Subject: Piezo tip/tilt mirror platform

We make beam-steering modules for laser laboratories and machine builders, and sell them through optics dealers. We need a piezo tip/tilt mirror platform that holds a laser beam steady against vibration and drift. We expect to take about 400 a year. Dealers can't adjust anything, so it must arrive ready to screw down.

It carries a one-inch mirror, 25.4 x 4 mm and 5 g. Some users will fit one 5 mm thick, of 6.4 g. Both axes must tilt through 35 mrad and follow a full-range sine at 100 Hz. With the standard mirror the first resonance should lie above 600 Hz. The mirror must return to a commanded angle within 5 µrad, and slow warming must not steer the beam. It runs day and night for years on clean, dry benches, from -10 to 70 °C.

The space is 38 mm wide and 45 mm deep, fittings included but not the free cable. The mirror's face may stand 70 mm above the base at most. Without its cable the unit should weigh no more than 220 g.

Users fix it in one of two ways, with M2.5 screws that enter the unit: four in the base, on 28 x 22 mm, or four in one side, 10 mm apart across and 20 mm in height, the lower pair 11 mm above the base.

Our controller supplies a fixed 120 V DC, two drive channels of 0 to 120 V with 0.25 A peak each, and 5 V for sensors. It reads two bridge signals. We supply the cable, which is 4.5 mm thick and stays fixed to the unit; it must stand a pull of 30 N. We fit its plug and calibrate each unit ourselves. The housing needs an M4 earth point.

**Design reasoning**

## What 35 mrad at 100 Hz asks for

Each axis swings ±17.5 mrad. A 100 Hz sine peaks at 0.0175 × 628² = 6,900 rad/s². The pivot lies 3.3 mm under the mirror's back, so the thick mirror has an inertia of 6.4 × (12.7²/4 + 5²/12 + 5.8²) = 487 g mm² and needs 0.0034 N m. That is little. Stroke, stiffness and endurance decide the design: a year at 100 Hz is 3 × 10⁹ cycles.

Returning within 5 µrad rules out anything that slides or rolls in the moving train, so every joint there is a flexure.

## Getting the stroke out of short ceramics

I choose 5 x 5 x 36 mm stacks: 38 µm at 120 V, 950 N blocked, 25 N/µm.

| Choice | Taken | Rejected, and why |
|---|---|---|
| Actuators | Four, as two opposed diagonal pairs | Three in a tripod: they need three drive channels, and the controller has two |
| Stroke | Levers, ratio 4.4 | Stacks straight under the platform: 38 µm gives 35 mrad only at 1.1 mm radius, where four 2 mm holes run into each other |
| Pivot | Flat gimbal spring | Central post: it fixes the height, so the struts would be strained whenever all four stacks change length together |
| Levers | Separate, hardened steel | One piece with the titanium body: the leaves would then be of soft grade 2 |

Each pair lies in series between 120 V and ground, and its channel drives the midpoint. One stack grows as the other shrinks. Warmth acts on both alike, which moves the platform up or down without tilting it, as far as the levers' ratios match.

The struts stand 3.04 mm from the centre and travel 0.035 × 3.04 mm = 106 µm. The stack pushes 1.95 mm from the lever's hinge and the strut stands 8.5 mm from it, so the stack must give 24 µm. Without losses, 38 µm would tilt the platform 54 mrad. After elastic losses I estimate 41 mrad, and 37 with stacks 10 % under nominal.

## Leaves that bend for years

Each lever has two leaves 0.35 mm thick, 9 mm wide and about 1 mm long. One is the hinge; the other joins the stack's pad to the arm. Both lie at one height, so the ratio holds as the lever turns.

The lever swings 53.2 µm / 8.5 mm = 6.3 mrad each way. The hinge leaf sees about 200,000 × 0.35 × 0.0063 / (2 × 1) = 220 MPa, and 63 MPa of steady tension. Without power all stacks shrink by half their stroke; with heat and that tension added I estimate 500 to 800 MPa, depending on how the ceramic expands. Stainless 420 at 46 HRC yields near 1,100 MPa, grade 2 titanium near 275.

The struts have two necks of 0.35 mm, close to the hinge's height and the pivot's. In a corner of the field the upper neck bends 25 mrad. I estimate 290 MPa there, against an endurance limit of about 450 for polished hard 301.

## Keeping the ceramic pressed

Ceramic must not be pulled. A coil spring presses each lever's nose with 40 N/mm × 1.8 mm = 72 N. It acts 7.35 mm from the hinge, which puts 72 × 7.35 / 1.95 = 271 N, or 11 MPa, on the stack. The struts carry none of it, so their necks can be thin. Seen from the stack, the spring adds 0.04 × 3.77² = 0.57 N/µm, about 2 % of the stack's own stiffness.

The guide frame bridges the levers, backs the springs and carries the gimbal spring. A crest on the body, 0.4 mm under the noses, catches a lever whose stack is missing.

Each stack stands on a domed piece and an M4 x 0.5 adjusting screw, reached from below, with 0.3 mm of adjustment either way.

## Torque and stiffness at the mirror

Perfectly stiff levers would give 2 × 25/4.36² × 3.04² = 24 N m/rad, and 1.3 kHz with the standard mirror. With leaves, necks and arms I estimate 9 N m/rad and just under 0.8 kHz. At the ends of the range 3 mrad of stroke remain, worth 0.027 N m; with weak stacks 1 mrad remains, worth 0.009 N m. The thick mirror needs 0.0034 N m.

## Materials and processes for 400 a year

This volume suits cutting from bar and sheet, without moulds or dies.

| Piece | Material | Process | What it asks of the shape |
|---|---|---|---|
| Body, guide frame | Titanium grade 2 | Milled | Pockets open to the outside |
| Platform | Titanium grade 2 | Turned, drilled, ground | One flat top face |
| Levers | Stainless 420 | Milled, hardened | 1.6 mm slots; bridges stay until the last cuts |
| Dome pieces | Stainless 420 | Nest milled, turned, hardened, ground | Round outside |
| Struts | Stainless 301 | Turned, electropolished | Cut in short lengths from the foot on |
| Gimbal spring | Stainless 301 | Laser-cut, tumbled | Flat |
| Preload springs | Spring steel | Coiled, ends ground | Seats at both ends |
| Covers | Aluminium 6061-T6 | Milled, black anodised | Two shallow halves |
| Ferrule | Stainless 304 | Turned | Thin tail to crimp |
| Solder board | FR4 | Four-layer board, varnished | 9.5 mm wide, between the front stacks |

An aluminium body would grow about 25 µm more than titanium beside the stacks over 50 K. That would turn the leaves by 13 mrad, twice their working swing. A steel body, at about 18 cm³, would add 60 g and break the mass limit.

A one-piece hood would need a pocket about 50 mm deep. The half covers need 13.5 mm.

Stacks, strain gauges, mirror, adjusting screws, connectors and fasteners are bought.

## Twenty-four leads in a small box

Each stack has two drive leads and carries a foil bridge with four. All run along fixed parts to one board behind the front cover; none crosses a moving joint. The board joins the pairs, and joins the two bridges of each axis crosswise into one signal. Bleed resistors are to empty the stacks; they have yet to be sized and drawn.

Rear legs have 6-pin plugs and front legs 8-pin ones, so they can't be exchanged. The cable enters a lug at the back through a crimped ferrule, which a set screw locks. The M4 earth screw sits below it.

## Order of assembly and service

1. Tape the body's walls, line the lead window and fit the cable's ferrule and the earth screw.
2. Bond each stack, gauge, dome piece, lever and strut on the bench; lower each leg in and screw it down.
3. Run up the adjusting screws and note each strut's free height. Connect the earth screw to the bench's protective earth.
4. Fit the board and its plugs, and test each channel's direction at low voltage; then fit the springs and the guide frame.
5. Put the guard on. With all stacks at 60 V, bring each strut back to its free height within 0.02 mm. Switch off, let the stacks empty, take the guard off, and lock screw and dome piece with epoxy.
6. Fit platform and gimbal spring. Put the guard back, and bond the struts' heads from above, again at 60 V.
7. Once the epoxy has set, switch off and let the stacks empty. Take the guard off, close the covers and bond the mirror last.

In steps 5 and 6 the stacks hang on the 120 V rail without their covers, and a worker could get a shock. So the earth screw is fitted and connected before step 4, and an insulating guard covers all live parts while the rail is on. It is a bench tool: two plastic half shells clamped round the body, shaped like the covers but open at the top, where the guide frame closes them. The adjusting screws stay in reach from below, and the struts' heads from above.

The front cover comes off with four screws and bares the plugs, so first unplug the cable and let the stacks empty. The legs are bonded, so a failed stack means a return to the factory.

## Check against the brief

| Target | Verdict |
|---|---|
| 35 mrad on both axes | To be tested; 37 mrad estimated with weak stacks, but leaves 0.04 mm over size and the cold must still be reckoned in |
| Full sine at 100 Hz, 0.25 A | Not met as it stands; 6.2 µF × 60 V × 628 = 0.23 A, but capacitance can rise by half at full swing, which would take it past 0.25 A, to 0.35 A. Before release the stacks must give way to a type that stays within 3.3 µF each at full swing, running in 70 °C surroundings; a thinner one costs stiffness, so stroke and resonance have to be worked out again |
| Resonance over 600 Hz | To be tested; just under 800 Hz estimated |
| Return within 5 µrad | To be tested; levers and bonds lie outside the sensor loop |
| Warming does not steer | Missed on the drawn tolerances: leaves ±0.02 mm out of place let opposed ratios differ by 4 %. Each micron that stacks and body grow apart then tilts the mirror 4.36 µm × 0.04 / 6.08 mm = 29 µrad, unseen by the gauges. Levers must be paired by measured ratio |
| -10 to 70 °C, years of running | To be tested; estimated stresses are below the limits, but the leaves' fatigue, the gimbal webs' torsion and the stacks' own heat at 100 Hz are still to be worked out |
| Both mirrors | Met for fit; the rim moves 0.31 mm in a 1.2 mm gap |
| 38 x 45 mm, 70 mm high | Met: 34.5 x 39 mm; 61.2 mm high, 62.2 with the thick mirror |
| 220 g | Met, at about 190 g |
| Both screw patterns, M4 earth | Met: M2.5 on 28 x 22 mm, and on 10 x 20 mm from 11 mm up; M4 at the back |
| 30 N on the cable | To be tested at the crimp |

The change of stacks is not yet in the model.

Weak spots still open: the thin necks bear only about 30 N on the mirror's rim, so users must not press it, and the covers need a stop closer than the 1.2 mm gap. Users who bond their own thick mirror need a unit without one; the buyer must say how these are sold. Left and right plugs of one kind can be exchanged, and only a direction test finds it; they need different keying. The open gap round the platform lets dust in.

design.py (build123d, millimetres) builds the pieces and their assembly, and ends with product, the parts list, where each made piece names the folder of its shop programs. Its other words: bodies: what moves as one, the first standing still; joins: how the copies of a body hold; joints: a tree, each at 0 in the pose drawn; flexible: thin and springy; loops: pins that close a linkage; springs: their two ends; cables: drawn only; order: each copy with the way it comes from, and how far; show: about six seconds of the product at work; flexes: a piece that bends as the hinge; yearly: how many are made in a year; spec: the ratings, loads, sizes and flows of such a product; drives: what moves each axis; tools: tool points with their payload; tolerances: datums, sizes and fits that matter, by piece. Part 1 of 2:

FILE: design.py
"""Two-axis piezo tip/tilt mirror platform, 35 mrad, with a one-inch mirror.

Four piezo stacks stand in a titanium body as two diagonal pairs, each on an adjusting screw. Each lifts
a lever on two leaf hinges against a preload spring, and each lever moves the platform through a necked strut.
A flat gimbal spring holds the platform sideways at its pivot.
"""
from math import cos, degrees, hypot, radians, sin, sqrt, tan

from build123d import *


# Outside
WIDTH, DEPTH, HEIGHT = 34, 30, 56
COVER_BOTTOM, COVER_CHAMFER = 4.5, 0.5
SEAM = 0.1  # gap between the covers, and between them and the body
FLANGE, FLANGE_CHAMFER = COVER_BOTTOM - SEAM, 0.2
RELIEF_W, RELIEF_H = 16.5, 0.5  # the cross between the four feet
NOTCH_W, NOTCH_TOP = 17.5, 40  # the covers leave the mounting strip bare
STRIP_Y, STRIP_TOP = NOTCH_W / 2 - SEAM, NOTCH_TOP - SEAM
EDGE_BREAK = 0.2  # round both mounting pads
PAD_H, PAD_W, PAD_SLOPE, PAD_END_Y, PAD_END_DROP, PAD_FILLET = 0.5, 3.6, 40, 5.8, 0.4, 2.1
SIDE_MOUNT_Y, SIDE_MOUNT_Z = 5, (11, 31)  # side mount: four M2.5 on 10 x 20
VENT_D, VENT_Y = 1.2, 3
COVER_SCREW_X, ROW_Z = 14.1, (7, 35.2)  # the rows of cover screws and of vents
FOOT_MOUNT_X, FOOT_MOUNT_Y = 14, 11  # bottom mount: four M2.5 on 28 x 22
MIRROR_D, MIRROR_H = 25.4, 4  # one-inch optic
PLATFORM_TOP = 57.2
PIVOT_Z = PLATFORM_TOP - 3.3
TILT = degrees(0.035) / 2  # 35 mrad on each axis

# Covers, inside
COVER_WALL, COVER_FACE, COVER_CORNER, COVER_LEAD_IN = 1.2, 1.5, 2.5, 0.8
OPENING_D = 13

# Metric threads: pitch, tap drill, clearance hole, countersunk mouth
METRIC = {1.6: (0.35, 1.25, 1.8, 1.8), 2: (0.4, 1.6, 2.2, 2.2), 2.5: (0.45, 2.05, 2.7, 2.9), 4: (0.7, 3.3, 4.3, 4.4)}
LEAD_IN = 0.3  # chamfer on pilots and seats
DRILL_POINT = 0.3  # height of a 118 degree point, in diameters
COVER_THREAD, LEVER_THREAD, FRAME_THREAD, BOARD_THREAD = 3.1, 4.4, 3.6, 4.1  # depths
SIDE_THREAD, FOOT_THREAD, EARTH_THREAD = 3.8, 4, 6  # depths
FLAT_HEAD_D, FLAT_HEAD_SINK = 2.5, 2.6  # cover screws

# Drive train
STACK_W, STACK_L, STACK_END = 5, 36, 1
STACK_X, STACK_Y, STACK_Z = 8.7, 5.6, 5.5
STACK_TOP = STACK_Z + STACK_L
NEST_W, NEST_H, NEST_RELIEF_XY = STACK_W + 0.1, 0.6, 2.05  # the square recess that takes each end of a stack
END_W = 6.4  # of the dome piece, and of the lever's pad
DOME_H, DOME_RIM, DOME_BOSS_D, DOME_R = 1.5, 0.7, 2.4, 40
ADJUSTER_D, ADJUSTER_PITCH, ADJUSTER_L, ADJUSTER_MOUTH = 4, 0.5, 3, 4.4  # it takes up 0.3 either way; one degree is 1.4 microns
ADJUSTER_TOP = STACK_Z - DOME_H
SEAT_D, SEAT_Z = END_W + 0.3, ADJUSTER_TOP - 0.1
LEAF_T, LEAF_L, SLOT_W, HINGE_Z = 0.35, 1, 1.6, 47.8  # both leaves lie at one height, so the lever's ratio stays as it turns
LEAF_PLACE = 0.02  # plus or minus, on each face of a leaf
STACK_ARM = SLOT_W + LEAF_T  # from the hinge's leaf to the stack's
HINGE_X = STACK_X + STACK_ARM
STRUT_XY = 2.15  # the struts stand on the diagonals
STRUT_ARM = HINGE_X - STRUT_XY  # 8.5, a ratio of 4.4
STRUT_TRAVEL = radians(TILT) * hypot(STRUT_XY, STRUT_XY)  # 53 microns each way
LEVER_SWING = degrees(STRUT_TRAVEL / STRUT_ARM)
STACK_TRAVEL = radians(LEVER_SWING) * STACK_ARM  # 24 of its 38 microns; the rest covers elastic loss and weak stacks
STRUT_HOLE, STRUT_D, STRUT_HEAD_D, STRUT_HEAD_HOLE, STRUT_COLLAR_H = 1.1, 1, 1.6, 2, 0.3  # the head's bond line takes up errors of place
NECK_D, NECK_R, LOWER_NECK_L, UPPER_NECK_L = 0.35, 0.5, 2.9, 4.8
NECK_BEND = 0.5  # degrees at the lower neck: the lever's swing and the strut's lean
SPRING_X, SPRING_D, SPRING_WIRE, SPRING_COILS, SPRING_FREE = 3.3, 5, 1, 4, 9.6  # 40 N/mm, 72 N: 11 MPa in the stack; solid at 6
SPRING_Z0, SPRING_Z1, SPRING_SEAT_D, SPRING_ROOM_D = 44.6, 52.4, 5.2, 5.6

# Body, inside
BODY_X, BODY_Y = WIDTH / 2 - COVER_WALL - SEAM, DEPTH / 2 - COVER_FACE
BODY_TOP, CORE_TOP, BODY_FILLET = 41, 40.5, 1.3
POCKET_W, POCKET_R = 7, 2.1
CORE_X, WALL_X, RIB_Y = STACK_X - POCKET_W / 2, STACK_X + POCKET_W / 2, STACK_Y - POCKET_W / 2
LEVER_SEAT, LEVER_SEAT_Y, KEY_H = 44.2, 10.45, 0.8
STOP_X, STOP_GAP = 3, 0.4  # the core's crest catches a lever's nose if its stack is missing or set low
BOARD_SEAT_Y, BAY_Y, BAY_Z0, BAY_Z1 = -4.5, -RIB_Y, 8.6, 39.2  # wiring bay behind the board
BAY_LEFT_Z0 = 5.6  # its left half runs lower, behind the longer column of sockets
WINDOW_W, WINDOW_Z0, WINDOW_Z1 = 7.6, 31, 38.6  # way for the rear stacks' leads
LUG_TOP, CORE_BACK_Y = 27.5, 8.5  # the rear lug takes the cable and the earth screw
CABLE_Z, EARTH_Z, CABLE_BORE = 21, 10.5, 6
FERRULE_D, FERRULE_SEAT, LOCK_Y, LOCK_THREAD = 8, 7.5, 11.5, 2

# Lever. Such levers are usually wire-eroded in one piece with the titanium body. Here they are milled and screwed on
LEVER_W, LEVER_TOP, LEVER_CHAMFER = 9, 51.2, 0.5
HEEL_X, LIP_H = BODY_X - 0.1, 0.5
NOSE_X, NOSE_BOTTOM, NOSE_TOP, LEG_X = 0.3, LEVER_SEAT - LIP_H, 45.8, 4.9
LEAF_ROOM = LEAF_L + SLOT_W
LEVER_FOOT_TOP, LEVER_BACK_X = HINGE_Z - LEAF_ROOM / 2, HINGE_X + (LEAF_T + SLOT_W) / 2
SLOT_SPREAD, SLOT_KNEE_Z, SLOT_BEND, SLOT_SLOPE, SLOT_REACH = 0.5, 43.65, 1.3, 22, 3.9
LEVER_BOTTOM = STACK_TOP - NEST_H
LEVER_SCREW_X, LEVER_SCREW_Y, STRUT_MOUTH = 13.8, 2.3, 1.4
KEY_Y, STOP_Z = STACK_Y - LEVER_W / 2, NOSE_BOTTOM - STOP_GAP
STRUT_SINK = 0.3  # the head ends under the platform's face, so that the mirror lies on that face alone
STRUT_Z0, STRUT_Z1, STRUT_HEAD_H = NOSE_BOTTOM + 0.2, PLATFORM_TOP - STRUT_SINK, 1.1
NECKS = [(NOSE_TOP + STRUT_COLLAR_H + LOWER_NECK_L / 2, LOWER_NECK_L), (STRUT_Z1 - STRUT_HEAD_H - UPPER_NECK_L / 2, UPPER_NECK_L)]  # middle and length

# Guide frame, gimbal spring and platform
GIMBAL_T, GIMBAL_WEB = 0.3, 0.8
GIMBAL_Z = PIVOT_Z - GIMBAL_T / 2
GIMBAL_BORE, GIMBAL_RING, GIMBAL_TAB_XY, GIMBAL_TAB_D, GIMBAL_HOLE, GIMBAL_FILLET = 9.5, (16, 19), 9.3, 3.4, 1.7, 0.3
FRAME_X, FRAME_Y, RAIL_Y = WALL_X - 0.05, BODY_Y - 0.1, LEVER_SEAT_Y + 0.05
FRAME_TOP, CEILING_Z, FRAME_LUG_TOP, RAIL_Z = 53.3, 51.5, 46, 43.6
TONGUE_W, TONGUE_H = 1.5, 3.6  # the tongues guide the frame before the springs reach their pockets
FRAME_WINDOW_D, FRAME_SCREW_X, FRAME_SCREW_Y = 8.2, 13.95, 11.95
PLATFORM_D, PLATFORM_PLATE, PLATFORM_HOLE, PLATFORM_RECESS, PLATFORM_CHAMFER = 12, 1.2, 2.5, 8.4, 0.2
PILOT_D, PILOT_CHAMFER, KEYWAY_W = GIMBAL_BORE - 0.1, 0.1, 1.6  # two keys of the gimbal spring clock the platform

# Board and wiring
BOARD_W, BOARD_H, BOARD_Z, BOARD_T, BOARD_CORNER, BOARD_SCREW_PITCH = 9.5, 38.6, 23.9, 1.6, 1, 34.4
SOCKET_X, SOCKET_PITCH = 2.15, 10.9  # two columns of three, all plugged from the front
BOARD_SCREWS = [(SOCKET_X, BOARD_Z - BOARD_SCREW_PITCH / 2), (0, BOARD_Z + BOARD_SCREW_PITCH / 2)]  # the lower one lies under the shorter column
SOCKET_W, SOCKET_H, SOCKET_END, SOCKET_WALL, SOCKET_FLOOR, MATED_H = 3.2, 4.2, 1.5, 0.45, 1, 5.2  # Molex PicoBlade
PIN_PITCH, PIN_OFFSET, PIN_D, PIN_HOLE, PIN_TAIL, PIN_H = 1.25, 0.45, 0.35, 0.5, 2.3, 3.4
TERMINAL_STRIP, TERMINAL_BEAD, BEAD_Z = (0.15, 2, 33), (0.7, 1.4, 2), 10.5
GAUGE_SIZE, GAUGE_Z, GAUGE_DOT, GAUGE_PITCH = (4.4, 0.15, 10), STACK_Z + 20, (0.7, 0.35, 0.8), 1
LEAD_D, CABLE_D, DRIVE_BUNDLE_D, SENSOR_BUNDLE_D = 0.5, 4.5, 1.6, 2.1  # the leads are AWG 30
SHEATH_END_Y, BUNDLE_END_Y = 4, 0
FERRULE_BORE, COLLAR_D, COLLAR_L, TAIL_D, TAIL_L, GROOVE_D, GROOVE_W = 5.6, 9.5, 1, 6.8, 4, 7, 2.5
SLEEVE_TIP_D, SLEEVE_L = 5.4, 4  # the sleeve lines the ferrule and the body's bore
TAPE_SIZE, TAPE_Z = (0.1, 4, 33), 7  # on each wall that faces a stack's terminal
LINER_WALL, LINER_PROUD = 0.25, 0.3  # in the window

CORNERS = [(1, 1), (-1, 1), (-1, -1), (1, -1)]  # stacks 1 and 3 drive axis 1, stacks 2 and 4 axis 2
UP = (Align.CENTER, Align.CENTER, Align.MIN)
DOWN = (Align.CENTER, Align.CENTER, Align.MAX)


def across(y):
    """Sketch plane in x and z at that y; it looks to the front."""
    return Plane.XZ.offset(-y)


def rectangle(u0, u1, v0, v1):
    with BuildSketch() as sketch:
        Polygon((u0, v0), (u1, v0), (u1, v1), (u0, v1), align=None)
    return sketch.sketch


def turned(*outline):
    """A solid of revolution about z from its (radius, z) outline."""
    with BuildPart() as part:
        with BuildSketch(Plane.XZ):
            Polygon(*outline, align=None)
        revolve(axis=Axis.Z)
    return part.part


def drilled_depth(size, depth):
    """Depth of the tap drill's full diameter under a thread of that depth."""
    return round(depth + 1.5 * METRIC[size][0] + 0.05, 1)


def tapped(size, depth, flat=False):
    """A blind tapped hole with its mouth at the origin, running down."""
    _, core, _, mouth = METRIC[size]
    floor = -drilled_depth(size, depth)
    tip = floor if flat else floor - DRILL_POINT * core
    return turned((0, tip), (core / 2, floor), (core / 2, -depth), (size / 2, -depth), (size / 2, (size - mouth) / 2), (mouth / 2, 0), (0, 0))


def facing(direction, *points):
    """Places for holes or screws whose heads look that way."""
    return [Plane(origin=point, z_dir=direction).location for point in points]


SIDE_MOUNTS = [(-WIDTH / 2 - PAD_H, s * SIDE_MOUNT_Y, z) for z in SIDE_MOUNT_Z for s in (-1, 1)]
FOOT_MOUNTS = [(sx * FOOT_MOUNT_X, sy * FOOT_MOUNT_Y, 0) for sx, sy in CORNERS]
VENTS = [(s * VENT_Y, z) for z in ROW_Z for s in (-1, 1)]
COVER_SCREWS = [(s * COVER_SCREW_X, z) for z in ROW_Z for s in (-1, 1)]
STACKS = [(sx * STACK_X, sy * STACK_Y) for sx, sy in CORNERS]
STRUTS = [(sx * STRUT_XY, sy * STRUT_XY) for sx, sy in CORNERS]
SPRINGS = [(sx * SPRING_X, sy * STACK_Y) for sx, sy in CORNERS]
LEVER_SCREWS = [(sx * LEVER_SCREW_X, sy * STACK_Y + s * LEVER_SCREW_Y) for sx, sy in CORNERS for s in (-1, 1)]
FRAME_SCREWS = [(sx * FRAME_SCREW_X, sy * FRAME_SCREW_Y) for sx, sy in CORNERS]
GIMBAL_TABS = [(s * GIMBAL_TAB_XY, -s * GIMBAL_TAB_XY) for s in (-1, 1)]
TAPES = [*[(sx * (WALL_X - TAPE_SIZE[0] / 2), sy * STACK_Y) for sy in (-1, 1) for sx in (-1, 1)],
         *[(sx * (CORE_X + TAPE_SIZE[0] / 2), STACK_Y) for sx in (-1, 1)]]

# Each socket: its middle on the board, and its nets from the lowest pin up. The four kinds differ in their number of pins: 6 for the rear legs,
# 8 for the front legs, which take the fixed rail and leave a pin free on each side of the channel, 5 for the drive and 7 for the sensors.
# Pin 1 of each leg is its stack's plus
LEG_SOCKETS = [(sx * SOCKET_X, BOARD_Z + sy * SOCKET_PITCH + (sx * PIN_PITCH if sy < 0 else 0)) for sx, sy in CORNERS]
DRIVE_SOCKET, SENSOR_SOCKET = (SOCKET_X, BOARD_Z + PIN_PITCH), (-SOCKET_X, BOARD_Z)
LEG_NETS = [["CH1", "GND", "AGND", "+5V", "S1-", "S1+"], ["CH2", "GND", "AGND", "+5V", "S2-", "S2+"],
            ["+120V", None, "CH1", None, "AGND", "+5V", "S1+", "S1-"], ["+120V", None, "CH2", None, "AGND", "+5V", "S2+", "S2-"]]
DRIVE_NETS, SENSOR_NETS = ["SCREEN", "+120V", "GND", "CH2", "CH1"], ["S1-", "S1+", "S2+", "S2-", "+5V", "AGND", "GUARD"]
SOCKETS = [*zip(LEG_SOCKETS, LEG_NETS), (DRIVE_SOCKET, DRIVE_NETS), (SENSOR_SOCKET, SENSOR_NETS)]


def pins(middle, nets):
    """The places of a socket's pins, from the lowest up."""
    return [(middle[0] + PIN_OFFSET, middle[1] + (k - (len(nets) - 1) / 2) * PIN_PITCH) for k in range(len(nets))]


def leg_pins(leg):
    """The pins that take a leg's leads: its stack's plus and minus, then its gauge's four."""
    return [pin for pin, net in zip(pins(*SOCKETS[leg]), LEG_NETS[leg]) if net]


def chevron(grow=0.0):
    """A mounting pad, about the middle of its row of threads; grow widens it all round."""
    apex = (0, PAD_END_Y * tan(radians(PAD_SLOPE)) - PAD_END_DROP)
    with BuildSketch() as pad:
        for s in (-1, 1):
            SlotCenterPoint((s * PAD_END_Y / 2, (apex[1] - PAD_END_DROP) / 2), apex, PAD_W + 2 * grow)
        fillet(pad.vertices().filter_by_position(Axis.X, -0.01, 0.01).sort_by(Axis.Y)[0], PAD_FILLET - grow)
    return pad.sketch


def flange_outline():
    with BuildSketch() as outline:
        Rectangle(WIDTH, DEPTH)
        chamfer(outline.vertices(), FLANGE_CHAMFER)
    return outline.sketch


def lug_outline(gap=0.0):
    """The rear lug, or with a gap the notch that the rear cover has for it."""
    half = [(STACK_X + POCKET_W / 4, RELIEF_H), (STACK_X + POCKET_W / 4, FLANGE + gap), (CORE_X + gap, FLANGE + gap), (CORE_X + gap, LUG_TOP + gap)]
    with BuildSketch() as outline:
        Polygon(*half, *[(-u, v) for u, v in reversed(half)], align=None)
        fillet(outline.vertices().group_by(Axis.Y)[1].sort_by(Axis.X)[1:3], POCKET_R - gap)
        fillet(outline.vertices().group_by(Axis.Y)[-1], POCKET_R + gap)
    return outline.sketch


def pocket_outline():
    """A stack's pocket, about x = 0; it runs out at the top."""
    with BuildSketch() as outline:
        add(rectangle(-POCKET_W / 2, POCKET_W / 2, FLANGE, LEVER_TOP))
        fillet(outline.vertices().group_by(Axis.Y)[0], POCKET_R)
    return outline.sketch


def window_outline(inset=0.0):
    with BuildSketch() as outline:
        add(rectangle(inset - WINDOW_W / 2, WINDOW_W / 2 - inset, WINDOW_Z0 + inset, WINDOW_Z1 - inset))
        fillet(outline.vertices(), POCKET_R - inset)
    return outline.sketch


def make_body():
    with BuildPart() as body:
        # Base flange on four feet
        extrude(flange_outline(), FLANGE)
        Box(RELIEF_W, DEPTH, RELIEF_H, align=UP, mode=Mode.SUBTRACT)
        Box(WIDTH, RELIEF_W, RELIEF_H, align=UP, mode=Mode.SUBTRACT)

        # The block inside the covers, with a seat and a key for the levers on each side wall
        with Locations((0, 0, FLANGE)):
            Box(2 * BODY_X, 2 * BODY_Y, BODY_TOP - FLANGE, align=UP)
        with Locations(*[(s * (WALL_X + BODY_X) / 2, 0, BODY_TOP) for s in (-1, 1)]):
            Box(BODY_X - WALL_X, 2 * LEVER_SEAT_Y, LEVER_SEAT - BODY_TOP, align=UP)
            chamfer(body.edges().filter_by(Axis.X).group_by(Axis.Z)[-1], LEAD_IN)
            Box(BODY_X - WALL_X, 2 * KEY_Y, LEVER_SEAT + KEY_H - BODY_TOP, align=UP)
            chamfer(body.edges().filter_by(Axis.X).group_by(Axis.Z)[-1], LEAD_IN)
        with Locations((0, 0, CORE_TOP)):
            Box(2 * WALL_X, DEPTH, HEIGHT, align=UP, mode=Mode.SUBTRACT)
            Box(2 * STOP_X, 2 * BODY_Y, STOP_Z - CORE_TOP, align=UP)
        with BuildSketch(across(0)):
            add(rectangle(-BODY_X - BODY_FILLET, -BODY_X, FLANGE, FLANGE + BODY_FILLET))
            with Locations((-BODY_X - BODY_FILLET, FLANGE + BODY_FILLET)):
                Circle(BODY_FILLET, mode=Mode.SUBTRACT)
        extrude(amount=BODY_Y, both=True)

        # Mounting strip with its two chevron pads
        with BuildSketch(Plane.YZ.offset(-BODY_X)):
            add(rectangle(-STRIP_Y, STRIP_Y, FLANGE, STRIP_TOP))
        extrude(amount=BODY_X - WIDTH / 2)
        with BuildSketch(Plane.YZ.offset(-WIDTH / 2)):
            with Locations(*[(0, z) for z in SIDE_MOUNT_Z]):
                add(chevron())
        extrude(amount=-PAD_H)
        chamfer(body.edges().group_by(Axis.X)[0], EDGE_BREAK)

        # Four stack pockets
        for side in (-1, 1):
            with BuildSketch(across(side * RIB_Y)):
                with Locations((-STACK_X, 0), (STACK_X, 0)):
                    add(pocket_outline())
            extrude(amount=DEPTH / 2, dir=(0, side, 0), mode=Mode.SUBTRACT)

        # Front of the core: board seat and wiring bay
        with BuildSketch(across(BOARD_SEAT_Y)):
            add(rectangle(-STACK_X, STACK_X, FLANGE, HEIGHT))
        extrude(amount=DEPTH / 2, mode=Mode.SUBTRACT)
        with BuildSketch(across(BAY_Y)) as bay:
            add(rectangle(-STACK_X, STACK_X, BAY_Z0, BAY_Z1))
            add(rectangle(-STACK_X, 0, BAY_LEFT_Z0, BAY_Z0))
            fillet(bay.vertices().group_by(Axis.Y)[0].sort_by(Axis.X)[-1], POCKET_R)
        extrude(amount=DEPTH / 2, mode=Mode.SUBTRACT)

        # Back of the core: the lug, and the window above it
        with BuildSketch(across(CORE_BACK_Y)):
            add(rectangle(-STACK_X, STACK_X, LUG_TOP - POCKET_R, HEIGHT))
        extrude(amount=-DEPTH / 2, mode=Mode.SUBTRACT)
        with BuildSketch(across(CORE_BACK_Y)):
            add(lug_outline())
        extrude(amount=CORE_BACK_Y - DEPTH / 2)
        with BuildSketch(across(0)):
            add(window_outline())
        extrude(amount=DEPTH / 2, both=True, mode=Mode.SUBTRACT)

        # Under each stack: room for its dome piece, and the fine thread of its adjusting screw
        with Locations(*[(x, y, SEAT_Z) for x, y in STACKS]):
            Cylinder(SEAT_D / 2, HEIGHT, align=UP, mode=Mode.SUBTRACT)
        with Locations(*facing((0, 0, -1), *[(x, y, RELIEF_H) for x, y in STACKS])):
            CounterSinkHole(ADJUSTER_D / 2, ADJUSTER_MOUTH / 2, SEAT_Z, 90)

        # Cable way, with the ferrule's seat and the thread of its set screw
        with Locations(*facing((0, 1, 0), (0, DEPTH / 2, CABLE_Z))):
            CounterSinkHole(FERRULE_D / 2, FERRULE_D / 2 + LEAD_IN, FERRULE_SEAT, 90)
            Hole(CABLE_BORE / 2, DEPTH)
        with Locations((0, LOCK_Y, CABLE_Z)):
            Cylinder(LOCK_THREAD / 2, LUG_TOP - CABLE_Z, align=UP, mode=Mode.SUBTRACT)

        # Vents into the two left pockets; they are drilled while the side is still flat, before the pads are cut
        with BuildSketch(Plane.YZ.offset(-STACK_X)):
            with Locations(*VENTS):
                Circle(VENT_D / 2)
        extrude(amount=-WIDTH / 2, mode=Mode.SUBTRACT)

        # Tapped holes
        for hole, places in (
            (tapped(2.5, SIDE_THREAD, flat=True), facing((-1, 0, 0), *SIDE_MOUNTS)),
            (tapped(2.5, FOOT_THREAD), facing((0, 0, -1), *FOOT_MOUNTS)),
            (tapped(1.6, COVER_THREAD), facing((0, -1, 0), *[(x, -BODY_Y, z) for x, z in COVER_SCREWS])),
            (tapped(1.6, COVER_THREAD), facing((0, 1, 0), *[(x, BODY_Y, z) for x, z in COVER_SCREWS])),
            (tapped(1.6, BOARD_THREAD), facing((0, -1, 0), *[(x, BOARD_SEAT_Y, z) for x, z in BOARD_SCREWS])),
            (tapped(2, LEVER_THREAD), [(x, y, LEVER_SEAT) for x, y in LEVER_SCREWS]),
            (tapped(1.6, FRAME_THREAD), [(x, y, BODY_TOP) for x, y in FRAME_SCREWS]),
            (tapped(4, EARTH_THREAD), facing((0, 1, 0), (0, DEPTH / 2, EARTH_Z))),
        ):
            with Locations(*places):
                add(hole, mode=Mode.SUBTRACT)
    return body.part


def cover_outline():
    with BuildSketch() as outline:
        add(rectangle(-WIDTH / 2, WIDTH / 2, COVER_BOTTOM, HEIGHT))
        chamfer(outline.vertices().group_by(Axis.Y)[-1], COVER_CHAMFER)
    return outline.sketch


def cover_room():
    """The pocket of a cover: open below, where its mouth flares."""
    x, top = WIDTH / 2 - COVER_WALL, HEIGHT - COVER_WALL
    half = [(x + COVER_LEAD_IN + COVER_BOTTOM, 0), (x, COVER_BOTTOM + COVER_LEAD_IN), (x, top)]
    with BuildSketch() as room:
        Polygon(*half, *[(-u, v) for u, v in reversed(half)], align=None)
        fillet(room.vertices().group_by(Axis.Y)[-1], COVER_CORNER)
    return room.sketch


def cover(side):
    """A cover half: side is -1 for the front and 1 for the rear."""
    outward = (0, side, 0)
    with BuildPart() as shell:
        with BuildSketch(across(side * SEAM / 2)):
            add(cover_outline())
        extrude(amount=(DEPTH - SEAM) / 2, dir=outward)
        seam, face = shell.faces().filter_by(Axis.Y).sort_by(Axis((0, 0, 0), outward))
        chamfer([edge for edge in face.edges() if edge.center().Z > COVER_BOTTOM + 1], COVER_CHAMFER)
        chamfer([edge for edge in seam.edges() if edge.center().Z > COVER_BOTTOM + 1], SEAM)
        with BuildSketch(across(0)):
            add(cover_room())
        extrude(amount=BODY_Y, dir=outward, mode=Mode.SUBTRACT)

        # Notch for the mounting strip, and the opening round the platform
        with Locations((-WIDTH / 2, 0, 0)):
            Box(4 * COVER_WALL, NOTCH_W, NOTCH_TOP, align=UP, mode=Mode.SUBTRACT)
        with Locations((0, 0, HEIGHT)):
            Hole(OPENING_D / 2, 2 * COVER_WALL)
        with Locations(*facing(outward, *[(x, side * DEPTH / 2, z) for x, z in COVER_SCREWS])):
            CounterSinkHole(METRIC[1.6][2] / 2, FLAT_HEAD_SINK / 2, 2 * COVER_FACE, 90)
        if side > 0:  # notch for the lug
            with BuildSketch(across(DEPTH / 2)):
                add(lug_outline(SEAM))
            extrude(amount=COVER_FACE, mode=Mode.SUBTRACT)
    return shell.part


def make_front_cover():
    return cover(-1)


def make_rear_cover():
    return cover(1)


def nest_outline():
    """The recess for a stack's end, with its corners relieved."""
    with BuildSketch() as outline:
        Rectangle(NEST_W, NEST_W)
        with GridLocations(2 * NEST_RELIEF_XY, 2 * NEST_RELIEF_XY, 2, 2):
            Circle(SLOT_W / 2)
    return outline.sketch


def nest():
    """That recess with its lead-in; its mouth is at the origin, and it runs down."""
    with BuildPart() as recess:
        extrude(nest_outline(), -NEST_H)
        for depth in (0, LEAD_IN):
            with BuildSketch(Plane.XY.offset(-depth)):
                RectangleRounded(NEST_W + 2 * (LEAD_IN - depth), NEST_W + 2 * (LEAD_IN - depth), NEST_H - 0.1 - depth)
        loft()
    return recess.part


def slot_way(side):
    """The middle line of a slot beside the stack's leaf: down along the leaf, and out over the pad."""
    near, knee = STACK_ARM / 2, STACK_ARM / 2 + SLOT_SPREAD
    way = [(near, HINGE_Z + LEAF_L / 2), (near, HINGE_Z - LEAF_L / 2), (knee, SLOT_KNEE_Z), (SLOT_REACH, SLOT_KNEE_Z - (SLOT_REACH - knee) * tan(radians(SLOT_SLOPE)))]
    return [(STACK_X + side * u, z) for u, z in way]


def lever_slots():
    """The three cuts that leave the two leaves between them."""
    slots = []
    for side in (-1, 1):
        with BuildSketch() as slot:
            with BuildLine() as middle:
                FilletPolyline(*slot_way(side), radius=SLOT_BEND)
            SlotArc(middle.wire(), SLOT_W)
        slots.append(slot.sketch)
    with BuildSketch() as outer:
        with Locations((LEVER_BACK_X, HINGE_Z)):
            SlotOverall(LEAF_ROOM, SLOT_W, rotation=90)
    return [*slots, outer.sketch]


def make_lever():
    """Foot, arm, leg, nose and the stack's pad in one piece. Its middle plane is y = 0, and it fits all four corners."""
    # One leaf is the hinge, and the other joins the pad to the arm.
    with BuildPart() as lever:
        with BuildSketch(across(0)):
            add(rectangle(LEG_X, LEVER_BACK_X, NOSE_BOTTOM, LEVER_TOP))
            add(rectangle(NOSE_X, LEG_X, NOSE_BOTTOM, NOSE_TOP))
            add(rectangle(LEVER_BACK_X, HEEL_X, LEVER_SEAT, LEVER_FOOT_TOP))
            add(rectangle(LEVER_BACK_X, WALL_X, SLOT_KNEE_Z - LIP_H, LEVER_SEAT))
            add(rectangle(STACK_X - END_W / 2, STACK_X + END_W / 2, LEVER_BOTTOM, NOSE_BOTTOM))
            for slot in lever_slots():
                add(slot, mode=Mode.SUBTRACT)
        extrude(amount=LEVER_W / 2, both=True)
        chamfer(lever.edges().filter_by(Axis.Y).group_by(Axis.Z)[-1], LEVER_CHAMFER)
        with Locations(*facing((0, 0, -1), (STACK_X, 0, LEVER_BOTTOM))):
            add(nest(), mode=Mode.SUBTRACT)
        with Locations((SPRING_X, 0, LEVER_TOP)):
            CounterBoreHole(SPRING_SEAT_D / 2, SPRING_ROOM_D / 2, LEVER_TOP - NOSE_TOP, LEVER_TOP - SPRING_Z0)
        with Locations(*[(STRUT_XY, s * (STACK_Y - STRUT_XY), NOSE_TOP) for s in (-1, 1)]):
            CounterSinkHole(STRUT_HOLE / 2, STRUT_MOUTH / 2, counter_sink_angle=90)
        with Locations(*[(LEVER_SCREW_X, s * LEVER_SCREW_Y, LEVER_FOOT_TOP) for s in (-1, 1)]):
            Hole(METRIC[2][2] / 2)
    return lever.part


def make_guide_frame():
    """Bridges the levers: it backs the preload springs and carries the gimbal spring."""
    with BuildPart() as frame:
        with BuildSketch(across(0)) as section:
            add(rectangle(-FRAME_X, FRAME_X, BODY_TOP - TONGUE_H, FRAME_TOP))
            chamfer(section.vertices().group_by(Axis.Y)[0], LEAD_IN)
            add(rectangle(-HEEL_X, HEEL_X, BODY_TOP, FRAME_LUG_TOP))
            add(rectangle(TONGUE_W - FRAME_X, FRAME_X - TONGUE_W, 0, RAIL_Z), mode=Mode.SUBTRACT)
        extrude(amount=FRAME_Y, both=True)
        with Locations((0, 0, CEILING_Z)):
            Box(WIDTH, 2 * RAIL_Y, HEIGHT, align=DOWN, mode=Mode.SUBTRACT)
        with Locations(*[(x, y, FRAME_TOP) for x, y in GIMBAL_TABS]):
            Cylinder(GIMBAL_TAB_D / 2, GIMBAL_Z - FRAME_TOP, align=UP)
        with Locations(*[(x, y, GIMBAL_Z) for x, y in GIMBAL_TABS]):
            Hole(1.6 / 2)
        r, deep = SPRING_SEAT_D / 2, SPRING_Z1 - CEILING_Z
        seat = turned((0, 0), (r + LEAD_IN, 0), (r, LEAD_IN), (r, deep), (0, deep))
        with Locations(*[(x, y, CEILING_Z) for x, y in SPRINGS]):
            add(seat, mode=Mode.SUBTRACT)
        with Locations((0, 0, FRAME_TOP)):
            Hole(FRAME_WINDOW_D / 2)
        with Locations(*[(x, y, FRAME_LUG_TOP) for x, y in FRAME_SCREWS]):
            Hole(METRIC[1.6][2] / 2)
    return frame.part


def hub_bore():
    """The gimbal spring's bore, with two keys."""
    with BuildSketch() as bore:
        Circle(GIMBAL_BORE / 2)
        with PolarLocations(PLATFORM_RECESS / 2, 2, start_angle=90):
            Rectangle(GIMBAL_BORE - PLATFORM_RECESS, KEYWAY_W - 0.1, align=(Align.MIN, Align.CENTER), mode=Mode.SUBTRACT)
    return bore.sketch


def gimbal_outline():
    """Two tabs on the torsion webs of axis 1, a ring, and a hub on the torsion webs of axis 2."""
    ring_in, ring_out = GIMBAL_RING
    with BuildSketch() as outline:
        Circle(ring_out / 2)
        Rectangle(2 * hypot(GIMBAL_TAB_XY, GIMBAL_TAB_XY), GIMBAL_WEB, rotation=-45)
        with Locations(*GIMBAL_TABS):
            Circle(GIMBAL_TAB_D / 2)
        Circle(ring_in / 2, mode=Mode.SUBTRACT)
        Rectangle((ring_in + ring_out) / 2, GIMBAL_WEB, rotation=45)
        Circle(PLATFORM_D / 2)
        fillet([v for web in outline.edges().filter_by(GeomType.LINE) for v in web.vertices()], GIMBAL_FILLET)
        add(hub_bore(), mode=Mode.SUBTRACT)
        with Locations(*GIMBAL_TABS):
            Circle(GIMBAL_HOLE / 2, mode=Mode.SUBTRACT)
    return outline.sketch


def make_gimbal_spring():
    with BuildPart() as gimbal:
        extrude(gimbal_outline(), GIMBAL_T)
    return gimbal.part


def make_platform():
    """Its origin is the middle of the face that takes the mirror."""
    rim, pilot, c = PLATFORM_D / 2, PILOT_D / 2, PLATFORM_CHAMFER
    shoulder, bottom = GIMBAL_Z + GIMBAL_T - PLATFORM_TOP, GIMBAL_Z - PLATFORM_TOP
    with BuildPart() as platform:
        add(turned((0, 0), (0, -PLATFORM_PLATE), (PLATFORM_RECESS / 2, -PLATFORM_PLATE), (PLATFORM_RECESS / 2, bottom),
                   (pilot - PILOT_CHAMFER, bottom), (pilot, bottom + PILOT_CHAMFER), (pilot, shoulder), (rim, shoulder), (rim, -c), (rim - c, 0)))
        with Locations((0, 0, shoulder)):
            Box(KEYWAY_W, PLATFORM_D, GIMBAL_T, align=DOWN, mode=Mode.SUBTRACT)
        Hole(PLATFORM_HOLE / 2)
        with Locations(*STRUTS):
            Hole(STRUT_HEAD_HOLE / 2)
    return platform.part


def make_strut():
    """Foot, collar, two necks and head. The collar seats on the lever, and the head ends under the platform's plate: both keep the epoxy off the necks."""
    length, collar = STRUT_Z1 - STRUT_Z0, NOSE_TOP - STRUT_Z0
    with BuildPart() as strut:
        with BuildSketch(Plane.XZ) as section:
            add(rectangle(0, STRUT_D / 2, 0, length))
            add(rectangle(0, STRUT_HEAD_D / 2, collar, collar + STRUT_COLLAR_H))
            add(rectangle(0, STRUT_HEAD_D / 2, length - STRUT_HEAD_H, length))
            chamfer([section.vertices().group_by(Axis.Y)[end].sort_by(Axis.X)[-1] for end in (0, -1)], LEAD_IN)
            for middle, neck in NECKS:
                with Locations((NECK_D / 2, middle - STRUT_Z0)):
                    RectangleRounded(2 * STRUT_D, neck, NECK_R, align=(Align.MIN, Align.CENTER), mode=Mode.SUBTRACT)
        revolve(axis=Axis.Z)
    return strut.part


def make_preload_spring():
    """Its ends are closed and ground square."""
    with BuildPart() as spring:
        with BuildSketch():
            Circle(SPRING_D / 2)
            Circle(SPRING_D / 2 - SPRING_WIRE, mode=Mode.SUBTRACT)
        extrude(amount=SPRING_Z1 - SPRING_Z0)
    return spring.part


DOME_EDGE, DOME_TOP = DOME_R - sqrt(DOME_R**2 - (DOME_BOSS_D / 2) ** 2), DOME_H + NEST_H


def make_dome_piece():
    """Takes the stack's lower end. Its crown finds its own place on the adjusting screw, so that nothing bends the ceramic."""
    with BuildPart() as dome:
        with BuildSketch(Plane.XZ):
            with BuildLine():
                Polyline((0, 0), (0, DOME_TOP), (END_W / 2, DOME_TOP), (END_W / 2, DOME_RIM), (DOME_BOSS_D / 2 + DOME_RIM, DOME_RIM), (DOME_BOSS_D / 2, DOME_EDGE))
                RadiusArc((DOME_BOSS_D / 2, DOME_EDGE), (0, 0), DOME_R)
            make_face()
        revolve(axis=Axis.Z)
        with Locations((0, 0, DOME_TOP)):
            add(nest(), mode=Mode.SUBTRACT)
    return dome.part


FERRULE_FIT = FERRULE_D - 0.06
GROOVE_Z = LOCK_Y - DEPTH / 2
FERRULE_L = FERRULE_SEAT - 1


def make_ferrule():
    """Strain relief. Its origin is the face that bears on the lug."""
    # A hexagon die crimps its tail on the sleeve and the cable; ferrule and sleeve are drawn before the crimp
    with BuildPart() as ferrule:
        Cylinder(FERRULE_FIT / 2, FERRULE_L, align=DOWN)
        Cylinder(COLLAR_D / 2, COLLAR_L, align=UP)
        Cylinder(TAIL_D / 2, COLLAR_L + TAIL_L, align=UP)
        chamfer(ferrule.edges().filter_by(GeomType.CIRCLE).sort_by(Axis.Z)[0], LEAD_IN)
        with BuildSketch(Plane.XY.offset(GROOVE_Z)):
            Circle(COLLAR_D / 2)
            Circle(GROOVE_D / 2, mode=Mode.SUBTRACT)
        extrude(amount=GROOVE_W / 2, both=True, mode=Mode.SUBTRACT)
        Hole(FERRULE_BORE / 2)
    return ferrule.part


def make_solder_board():
    """Its x and y are the product's x and z."""
    with BuildPart() as board:
        with BuildSketch():
            with Locations((0, BOARD_Z)):
                RectangleRounded(BOARD_W, BOARD_H, BOARD_CORNER)
            with Locations(*BOARD_SCREWS):
                Circle(METRIC[1.6][2] / 2, mode=Mode.SUBTRACT)
            with Locations(*[pin for socket in SOCKETS for pin in pins(*socket)]):
                Circle(PIN_HOLE / 2, mode=Mode.SUBTRACT)
        extrude(amount=BOARD_T)
    return board.part


# Bought pieces


def make_mirror():
    with BuildPart() as glass:
        Cylinder(MIRROR_D / 2, MIRROR_H, align=UP)
    return glass.part


def make_piezo_stack():
    """The active ceramic, with a termination strip and a solder bead on two sides."""
    with BuildPart() as stack:
        Box(STACK_W, STACK_W, STACK_L - STACK_END, align=UP)
        with Locations((0, 0, STACK_L / 2)):
            Box(STACK_W + 2 * TERMINAL_STRIP[0], *TERMINAL_STRIP[1:])
        with Locations((0, 0, BEAD_Z - STACK_Z)):
            Box(STACK_W + 2 * TERMINAL_BEAD[0], *TERMINAL_BEAD[1:])
    return stack.part


def make_stack_end():
    """The stack's passive top layer."""
    with BuildPart() as end:
        Box(STACK_W, STACK_W, STACK_END, align=UP)
    return end.part


def make_strain_gauge():
    """A foil bridge that lies on y = 0, with four solder dots along its top edge."""
    with BuildPart() as gauge:
        Box(*GAUGE_SIZE, align=(Align.CENTER, Align.MIN, Align.CENTER))
        with Locations(*[((k - 1.5) * GAUGE_PITCH, GAUGE_SIZE[1], GAUGE_SIZE[2] / 2) for k in range(4)]):
            Box(*GAUGE_DOT, align=(Align.CENTER, Align.MIN, Align.MAX))
    return gauge.part


LATCH, LATCH_Z, PLUG_PLAY = (1, 1), 2.4, 0.05  # the window that a plug's barb snaps into


def socket_length(nets):
    return (len(nets) - 1) * PIN_PITCH + 2 * SOCKET_END


def socket(nets):
    """An upright header that stands on z = 0. Its pins lie off its middle, which keys the plug."""
    length = socket_length(nets)
    with BuildPart() as header:
        Box(SOCKET_W, length, SOCKET_H, align=UP)
        with Locations((0, 0, SOCKET_FLOOR)):
            Box(SOCKET_W - 2 * SOCKET_WALL, length - 2 * SOCKET_WALL, SOCKET_H, align=UP, mode=Mode.SUBTRACT)
        with Locations((-SOCKET_W / 2, 0, LATCH_Z)):
            Box(SOCKET_W, *LATCH, align=DOWN, mode=Mode.SUBTRACT)
        with Locations(*[(x, y, -PIN_TAIL) for x, y in pins((0, 0), nets)]):
            Cylinder(PIN_D / 2, PIN_TAIL + PIN_H, align=UP)
    return header.part


def plug(nets):
    """The mating housing with its crimp contacts, where it sits in the header."""
    length, side, barb = socket_length(nets), SOCKET_W / 2 - SOCKET_WALL - PLUG_PLAY, LATCH_Z - PLUG_PLAY
    with BuildPart() as housing:
        with Locations((0, 0, MATED_H)):
            Box(SOCKET_W, length, MATED_H - SOCKET_H, align=DOWN)
            Box(2 * side, length - 2 * (SOCKET_WALL + PLUG_PLAY), MATED_H - SOCKET_FLOOR - PLUG_PLAY, align=DOWN)
        with BuildSketch(Plane.XZ):
            Polygon((-side, barb), (-side - LEAD_IN - PLUG_PLAY, barb - 0.1), (-side, barb - LATCH[1] + 2 * PLUG_PLAY), align=None)
        extrude(amount=LATCH[0] / 2 - PLUG_PLAY, both=True)
        with Locations(*pins((0, 0), nets)):
            Cylinder(PIN_D / 2, PIN_H + PLUG_PLAY, align=UP, mode=Mode.SUBTRACT)
    return housing.part


def make_leg_socket():
    return socket(LEG_NETS[0])


def make_front_leg_socket():
    return socket(LEG_NETS[-1])


def make_drive_socket():
    return socket(DRIVE_NETS)


def make_sensor_socket():
    return socket(SENSOR_NETS)


def make_leg_plug():
    return plug(LEG_NETS[0])


def make_front_leg_plug():
    return plug(LEG_NETS[-1])


def make_drive_plug():
    return plug(DRIVE_NETS)


def make_sensor_plug():
    return plug(SENSOR_NETS)


def cross_recess(span, depth):
    """The recess of a cross-head screw, running down from the origin."""
    with BuildPart() as recess:
        for plane in (Plane.XZ, Plane.YZ):
            with BuildSketch(plane):
                Polygon((-span / 2, 0), (-span / 6, -depth), (span / 6, -depth), (span / 2, 0), align=None)
            extrude(amount=span / 9, both=True)
    return recess.part


def shank(size, length):
    """The (radius, z) outline of a screw's shank, from its tip upward."""
    c = 0.12 * size
    return (0, -length), (size / 2 - c, -length), (size / 2, c - length)


def cap_screw(size, length, head, key):
    with BuildPart() as screw:
        add(turned(*shank(size, length), (size / 2, 0), (head / 2, 0), (head / 2, 0.9 * size), (head / 2 - 0.1 * size, size), (0, size)))
        with BuildSketch(Plane.XY.offset(size)):
            RegularPolygon(key / 2, 6, major_radius=False)
        extrude(amount=-0.55 * size, mode=Mode.SUBTRACT)
    return screw.part


def pan_screw(size, length, head, height):
    with BuildPart() as screw:
        add(turned(*shank(size, length), (size / 2, 0), (head / 2, 0), (head / 2, height), (0, height)))
        fillet(screw.edges().filter_by(GeomType.CIRCLE).sort_by(Axis.Z)[-1], 0.55 * height)
        with Locations((0, 0, height)):
            add(cross_recess(0.55 * head, 0.5 * size), mode=Mode.SUBTRACT)
    return screw.part


def make_cover_screw():
    """M1.6 x 4 with a small countersunk head."""
    rim = (FLAT_HEAD_SINK - FLAT_HEAD_D) / 2
    with BuildPart() as screw:
        add(turned(*shank(1.6, 4), (1.6 / 2, (1.6 - FLAT_HEAD_SINK) / 2), (FLAT_HEAD_D / 2, -rim), (FLAT_HEAD_D / 2, 0), (0, 0)))
        add(cross_recess(1.7, 0.8), mode=Mode.SUBTRACT)
    return screw.part


def make_lever_screw():
    return cap_screw(2, 6, 3.8, 1.5)


def make_frame_screw():
    return cap_screw(1.6, 8, 3, 1.5)


def make_gimbal_screw():
    return pan_screw(1.6, 2.5, 2.4, 0.5)


def make_board_screw():
    return cap_screw(1.6, 5, 3, 1.5)


def make_earth_screw():
    return pan_screw(4, 6, 8, 3.1)


def set_screw(size, length, key):
    with BuildPart() as screw:
        add(turned(*shank(size, length), (size / 2, 0), (0, 0)))
        with BuildSketch():
            RegularPolygon(key / 2, 6, major_radius=False)
        extrude(amount=-0.4 * length, mode=Mode.SUBTRACT)
    return screw.part


def make_set_screw():
    return set_screw(2, 3, 0.9)


def make_adjusting_screw():
    return set_screw(ADJUSTER_D, ADJUSTER_L, 2)


EARTH_WASHER_H, LOCK_WASHER_H = 0.8, 0.5


def make_earth_washer():
    return turned((4.3 / 2, 0), (9 / 2, 0), (9 / 2, EARTH_WASHER_H), (4.3 / 2, EARTH_WASHER_H))


def make_lock_washer():
    with BuildPart() as washer:
        with BuildSketch():
            Circle(8 / 2)
            Circle(4.3 / 2, mode=Mode.SUBTRACT)
            with PolarLocations(8 / 2, 8):
                Rectangle(1.6, 1.2, mode=Mode.SUBTRACT)
        extrude(amount=LOCK_WASHER_H)
    return washer.part


SLEEVE_Y = DEPTH / 2 + COLLAR_L + TAIL_L


def make_cable_sleeve():
    """Its origin is the shoulder that bears on the ferrule's tail."""
    bore, tube, end = CABLE_D / 2 + 0.05, FERRULE_BORE / 2, BAY_Y - SLEEVE_Y
    return turned((bore, end), (tube, end), (tube, 0), (TAIL_D / 2, 0), (SLEEVE_TIP_D / 2, SLEEVE_L), (bore, SLEEVE_L))


def make_insulating_tape():
    with BuildPart() as tape:
        Box(*TAPE_SIZE, align=UP)
    return tape.part


def make_window_liner():
    """Round sleeving, which takes the window's shape and covers both of its edges."""
    with BuildPart() as liner:
        with BuildSketch(across(BAY_Y - LINER_PROUD)):
            add(window_outline())
            add(window_outline(LINER_WALL), mode=Mode.SUBTRACT)
        extrude(amount=CORE_BACK_Y - BAY_Y + 2 * LINER_PROUD, dir=(0, 1, 0))
    return liner.part


# Wiring

BOARD_PLACE = Plane.XZ.offset(-BOARD_SEAT_Y).location
GAUGE_Y = STACK_Y + STACK_W / 2
PLUG_Y = BOARD_SEAT_Y - BOARD_T - MATED_H
WINDOW_LANE_X, REAR_LANE_Y, BAY_LANE_Y, SIDE_LANE_X, FRONT_LANE_Y = 1.3, 10.2, -2.95, 5.3, PLUG_Y - 1.75
SLACK_X, SLACK_Y = 9, -9.7  # a loop of 6 mm before the front stacks, so that each plug can be drawn
DRIVE_BUNDLE_X, SENSOR_BUNDLE_X = SENSOR_BUNDLE_D / 2, -DRIVE_BUNDLE_D / 2


def on_board(x, z):
    return BOARD_PLACE * Location((x, z, BOARD_T))


def lead(d, finish, corners):
    """A cable along straight runs between corners, which are rounded at 3.3 diameters."""
    points = [Vector(corner) for corner in corners]
    ways = [(b - a).normalized() for a, b in zip(points, points[1:])]
    through = [(points[0], ways[0])]
    for point, before, after in zip(points[1:], ways, ways[1:]):
        back = 3.3 * d * tan(radians(before.get_angle(after)) / 2)
        through += [(point - before * back, before), (point + after * back, after)]
    through.append((points[-1], ways[-1]))
    return {"d": d, "finish": finish, "through": [["frame", list(point), list(way)] for point, way in through]}


def into_plug(x, pin):
    """From x behind the front cover to a pin's contact."""
    pin_x, z = pin
    return [(x, FRONT_LANE_Y, z), (pin_x, FRONT_LANE_Y, z), (pin_x, PLUG_Y, z)]


def round_board(sx, pin):
    """From the bay past the board's edge, and through a loop of slack into the plug."""
    z = pin[1]
    return [(sx * SIDE_LANE_X, BAY_LANE_Y, z), (sx * SIDE_LANE_X, SLACK_Y, z), (sx * SLACK_X, SLACK_Y, z), *into_plug(sx * SLACK_X, pin)]


def through_window(sx, y, pin):
    """From y behind a rear stack through the core's window, and on to the plug."""
    return [(sx * WINDOW_LANE_X, y, pin[1]), (sx * WINDOW_LANE_X, BAY_LANE_Y, pin[1]), *round_board(sx, pin)]


def drive_lead(leg, outer):
    """The outer terminal takes the channel, and the inner one, which the sensor leads pass, a fixed rail. The red lead is plus, on pin 1."""
    sx, sy = CORNERS[leg]
    plus = outer == (sy > 0)
    pin = leg_pins(leg)[0 if plus else 1]
    x, z = sx * (STACK_X + (2 * outer - 1) * (STACK_W / 2 + TERMINAL_STRIP[0] + LEAD_D / 2)), pin[1]
    if sy > 0:
        y = REAR_LANE_Y + outer
        way = [(x, STACK_Y, BEAD_Z + TERMINAL_BEAD[2] / 2), (x, STACK_Y, z), (x, y, z), *through_window(sx, y, pin)]
    else:
        way = [(x, -STACK_Y - TERMINAL_BEAD[1] / 2, BEAD_Z), *into_plug(x + sx * LEAD_D / 2 * (1 - outer), pin)]
    return lead(LEAD_D, "red plastic" if plus else "black plastic", way)


def gauge_lead(leg, k):
    """From a gauge's k-th dot, counted outward."""
    (sx, sy), pin = CORNERS[leg], leg_pins(leg)[2 + k]
    x, y, z = sx * (STACK_X + (k - 1.5) * GAUGE_PITCH), sy * (GAUGE_Y + GAUGE_SIZE[1] + LEAD_D / 2), pin[1]
    way = [(x, REAR_LANE_Y, z), *through_window(sx, REAR_LANE_Y, pin)] if sy > 0 else [(x, y, z), *into_plug(x, pin)]
    return lead(LEAD_D, ("blue", "yellow", "green", "white")[k] + " plastic", [(x, y, GAUGE_Z + sy * GAUGE_SIZE[2] / 2), *way])


def bundle(x, d, middle, nets):
    """One of the cable's two screened bundles, and its cores and drain wire as far as their plug."""
    cores = []
    for k, pin in enumerate(pins(middle, nets)):
        turn = radians(360 * k / len(nets))
        u, v = x + (d - LEAD_D) / 2 * sin(turn), CABLE_Z - (d - LEAD_D) / 2 * cos(turn)
        cores.append(lead(LEAD_D, "grey plastic", [(u, BUNDLE_END_Y, v), (u, BAY_LANE_Y, v), *round_board(1 if x > 0 else -1, pin)]))
    return [lead(d, "grey plastic", [(x, SHEATH_END_Y, CABLE_Z), (x, BUNDLE_END_Y, CABLE_Z)]), *cores]


def main_cable():
    """Four drive cores in one screen, and three twisted sensor pairs in another."""
    bench = CABLE_D / 2
    return lead(CABLE_D, "black rubber", [(0, SHEATH_END_Y, CABLE_Z), (0, 32, CABLE_Z), (11, 47, bench), (24, 66, bench)])

if __name__ == "__main__":
    lever, strut, spring = make_lever(), make_strut(), make_preload_spring()
    stack, stack_end, gauge = make_piezo_stack(), make_stack_end(), make_strain_gauge()
    adjusting_screw, dome_piece, leg_socket, leg_plug = make_adjusting_screw(), make_dome_piece(), make_leg_socket(), make_leg_plug()
    front_leg_socket, front_leg_plug = make_front_leg_socket(), make_front_leg_plug()
    cover_screw, lever_screw, frame_screw = make_cover_screw(), make_lever_screw(), make_frame_screw()
    gimbal_screw, board_screw, tape = make_gimbal_screw(), make_board_screw(), make_insulating_tape()
    REAR, FRONT = (-90, 0, 0), (90, 0, 0)  # turns that point a piece's z to the rear or to the front
    assembly = Compound(children=[
        Location() * make_body(),  # Body-1
        *[Location((x, y, TAPE_Z)) * tape for x, y in TAPES],  # Insulating tape
        Location() * make_window_liner(),  # Window liner-1
        *[Location((x, y, ADJUSTER_TOP - ADJUSTER_L), (180, 0, 0)) * adjusting_screw for x, y in STACKS],  # Adjusting screw
        *[Location((x, y, ADJUSTER_TOP)) * dome_piece for x, y in STACKS],  # Dome piece
        *[Location((x, y, STACK_Z)) * stack for x, y in STACKS],  # Piezo stack
        *[Location((x, y, STACK_TOP - STACK_END)) * stack_end for x, y in STACKS],  # Stack end
        *[Location((sx * STACK_X, sy * GAUGE_Y, GAUGE_Z), (90 - 90 * sy, 0, 0)) * gauge for sx, sy in CORNERS],  # Strain gauge
        *[Location((0, sy * STACK_Y, 0), (0, 0, 90 - 90 * sx)) * lever for sx, sy in CORNERS],  # Lever
        *[Location((x, y, LEVER_FOOT_TOP)) * lever_screw for x, y in LEVER_SCREWS],  # Lever screw
        *[Location((x, y, SPRING_Z0)) * spring for x, y in SPRINGS],  # Preload spring
        Location() * make_guide_frame(),  # Guide frame-1
        *[Location((x, y, FRAME_LUG_TOP)) * frame_screw for x, y in FRAME_SCREWS],  # Frame screw
        Location((0, 0, GIMBAL_Z)) * make_gimbal_spring(),  # Gimbal spring-1
        *[Location((x, y, GIMBAL_Z + GIMBAL_T)) * gimbal_screw for x, y in GIMBAL_TABS],  # Gimbal screw
        Location((0, 0, PLATFORM_TOP)) * make_platform(),  # Platform-1
        *[Location((x, y, STRUT_Z0)) * strut for x, y in STRUTS],  # Strut
        Location((0, 0, PLATFORM_TOP)) * make_mirror(),  # Mirror-1
        BOARD_PLACE * make_solder_board(),  # Solder board-1
        *[Location((x, BOARD_SEAT_Y - BOARD_T, z), FRONT) * board_screw for x, z in BOARD_SCREWS],  # Board screw
        *[on_board(*middle) * leg_socket for middle in LEG_SOCKETS[:2]],  # Leg socket
        *[on_board(*middle) * front_leg_socket for middle in LEG_SOCKETS[2:]],  # Front leg socket
        on_board(*DRIVE_SOCKET) * make_drive_socket(),  # Drive socket-1
        on_board(*SENSOR_SOCKET) * make_sensor_socket(),  # Sensor socket-1
        *[on_board(*middle) * leg_plug for middle in LEG_SOCKETS[:2]],  # Leg plug
        *[on_board(*middle) * front_leg_plug for middle in LEG_SOCKETS[2:]],  # Front leg plug
        on_board(*DRIVE_SOCKET) * make_drive_plug(),  # Drive plug-1
        on_board(*SENSOR_SOCKET) * make_sensor_plug(),  # Sensor plug-1
        Location((0, DEPTH / 2, CABLE_Z), REAR) * make_ferrule(),  # Ferrule-1
        Location((0, LOCK_Y, CABLE_Z + GROOVE_D / 2 + 3)) * make_set_screw(),  # Set screw-1
        Location((0, SLEEVE_Y, CABLE_Z), REAR) * make_cable_sleeve(),  # Cable sleeve-1
        Location() * make_front_cover(),  # Front cover-1
        Location() * make_rear_cover(),  # Rear cover-1
        *[Location((x, s * DEPTH / 2, z), (-90 * s, 0, 0)) * cover_screw for s in (-1, 1) for x, z in COVER_SCREWS],  # Cover screw
        Location((0, DEPTH / 2, EARTH_Z), REAR) * make_lock_washer(),  # Lock washer-1
        Location((0, DEPTH / 2 + LOCK_WASHER_H, EARTH_Z), REAR) * make_earth_washer(),  # Earth washer-1
        Location((0, DEPTH / 2 + LOCK_WASHER_H + EARTH_WASHER_H, EARTH_Z), REAR) * make_earth_screw(),  # Earth screw-1
    ])

LEGS = list(enumerate(CORNERS, 1))
TITANIUM = {"material": "titanium grade 2", "finish": "titanium"}
STACK = "multilayer piezo stack actuator 5 x 5 x 36, 120 V, 38 um, 950 N, 3.1 uF"
CONNECTORS = {"Leg": LEG_NETS[0], "Front leg": LEG_NETS[-1], "Drive": DRIVE_NETS, "Sensor": SENSOR_NETS}
MATED = [(f"{kind} socket-{k}", f"{kind} plug-{k}") for kind, k in (("Leg", 1), ("Leg", 2), ("Front leg", 1), ("Front leg", 2), ("Drive", 1), ("Sensor", 1))]


def copies(piece, count):
    return [f"{piece}-{k}" for k in range(1, count + 1)]


def put(pieces, way, travel):
    return {"put": pieces, "from": way, "travel": travel}


ABOVE, BELOW, BEFORE, BEHIND = [0, 0, 1], [0, 0, -1], [0, -1, 0], [0, 1, 0]

product = {
    "name": "Piezo tip/tilt mirror platform",
    "yearly": 400,
    "pieces": {
        "Body": {"folder": "body", **TITANIUM},
        "Front cover": {"folder": "front_cover", "material": "aluminium 6061-T6", "finish": "black anodised aluminium"},
        "Rear cover": {"folder": "rear_cover", "material": "aluminium 6061-T6", "finish": "black anodised aluminium"},
        "Lever": {"folder": "lever", "material": "stainless steel 420", "finish": "stainless steel"},
        "Guide frame": {"folder": "guide_frame", **TITANIUM},
        "Platform": {"folder": "platform", **TITANIUM},
        "Strut": {"folder": "strut", "material": "stainless spring steel 301", "finish": "stainless steel"},
        "Gimbal spring": {"folder": "gimbal_spring", "material": "stainless spring steel 301", "finish": "stainless steel", "flexible": True},
        "Preload spring": {"folder": "preload_spring", "material": "spring steel", "finish": "blackened steel"},
        "Dome piece": {"folder": "dome_piece", "material": "stainless steel 420", "finish": "stainless steel"},
        "Ferrule": {"folder": "ferrule", "material": "stainless steel 304", "finish": "stainless steel"},
        "Solder board": {"folder": "solder_board", "material": "FR4", "finish": "green plastic"},
        "Mirror": {"bought": "plane mirror 25.4 x 4, crown glass, coated, lambda/10", "material": "glass", "finish": "chrome", "grams": 5},
        "Piezo stack": {"bought": STACK, "material": "ceramic", "finish": "#6f7d68 plastic", "grams": 6.9},
        "Stack end": {"bought": STACK, "material": "ceramic", "finish": "#6f7d68 plastic", "grams": 0.2},
        "Strain gauge": {"bought": "foil strain gauge sensor, full bridge 1 kOhm, 5 V", "finish": "#c9862b plastic"},
        "Cover screw": {"bought": "countersunk cross-recess screw M1.6x4, head 2.5, A2", "material": "stainless steel 304", "finish": "stainless steel",
                        "threads": [{"male": True, "d": 1.6, "pitch": 0.35, "from": [0, 0, -0.5], "to": [0, 0, -4]}]},
        "Gimbal screw": {"bought": "thin pan head cross-recess screw M1.6x2.5, head 2.4 x 0.5, A2", "material": "stainless steel 304", "finish": "stainless steel",
                         "threads": [{"male": True, "d": 1.6, "pitch": 0.35, "from": [0, 0, 0], "to": [0, 0, -2.5]}]},
        "Adjusting screw": {"bought": "fine-pitch set screw M4x0.5x3, flat point, hardened stainless", "material": "stainless steel 420", "finish": "stainless steel",
                            "threads": [{"male": True, "d": ADJUSTER_D, "pitch": ADJUSTER_PITCH, "from": [0, 0, 0], "to": [0, 0, -ADJUSTER_L]}]},
        **{f"{kind} socket": {"bought": f"Molex PicoBlade header 53047-{len(nets):02d}10, 125 V 1 A", "material": "PA6", "finish": "white plastic"}
           for kind, nets in CONNECTORS.items()},
        **{f"{kind} plug": {"bought": f"Molex PicoBlade housing 51021-{len(nets):02d}00 with crimp contacts, 125 V 1 A", "material": "PA6", "finish": "white plastic"}
           for kind, nets in CONNECTORS.items()},
        "Lever screw": {"bought": "ISO4762 M2x6"},
        "Frame screw": {"bought": "ISO4762 M1.6x8"},
        "Board screw": {"bought": "ISO4762 M1.6x5", "finish": "stainless steel"},
        "Set screw": {"bought": "ISO4026 M2x3", "finish": "stainless steel"},
        "Earth screw": {"bought": "ISO7045 M4x6", "finish": "stainless steel"},
        "Earth washer": {"bought": "ISO7089 M4", "finish": "stainless steel"},
        "Lock washer": {"bought": "toothed lock washer DIN 6797 A 4.3", "material": "stainless steel 304", "finish": "stainless steel"},
        "Cable sleeve": {"bought": "rubber bend sleeve for 4.5 mm cable", "material": "rubber", "finish": "black rubber"},
        "Insulating tape": {"bought": "self-adhesive polyimide tape 4 x 0.1, 33 long", "finish": "#b8651b plastic", "grams": 0.02},
        "Window liner": {"bought": "polyester insulating sleeving 8 x 0.25, 11 long", "material": "PET", "finish": "white plastic"},
    },
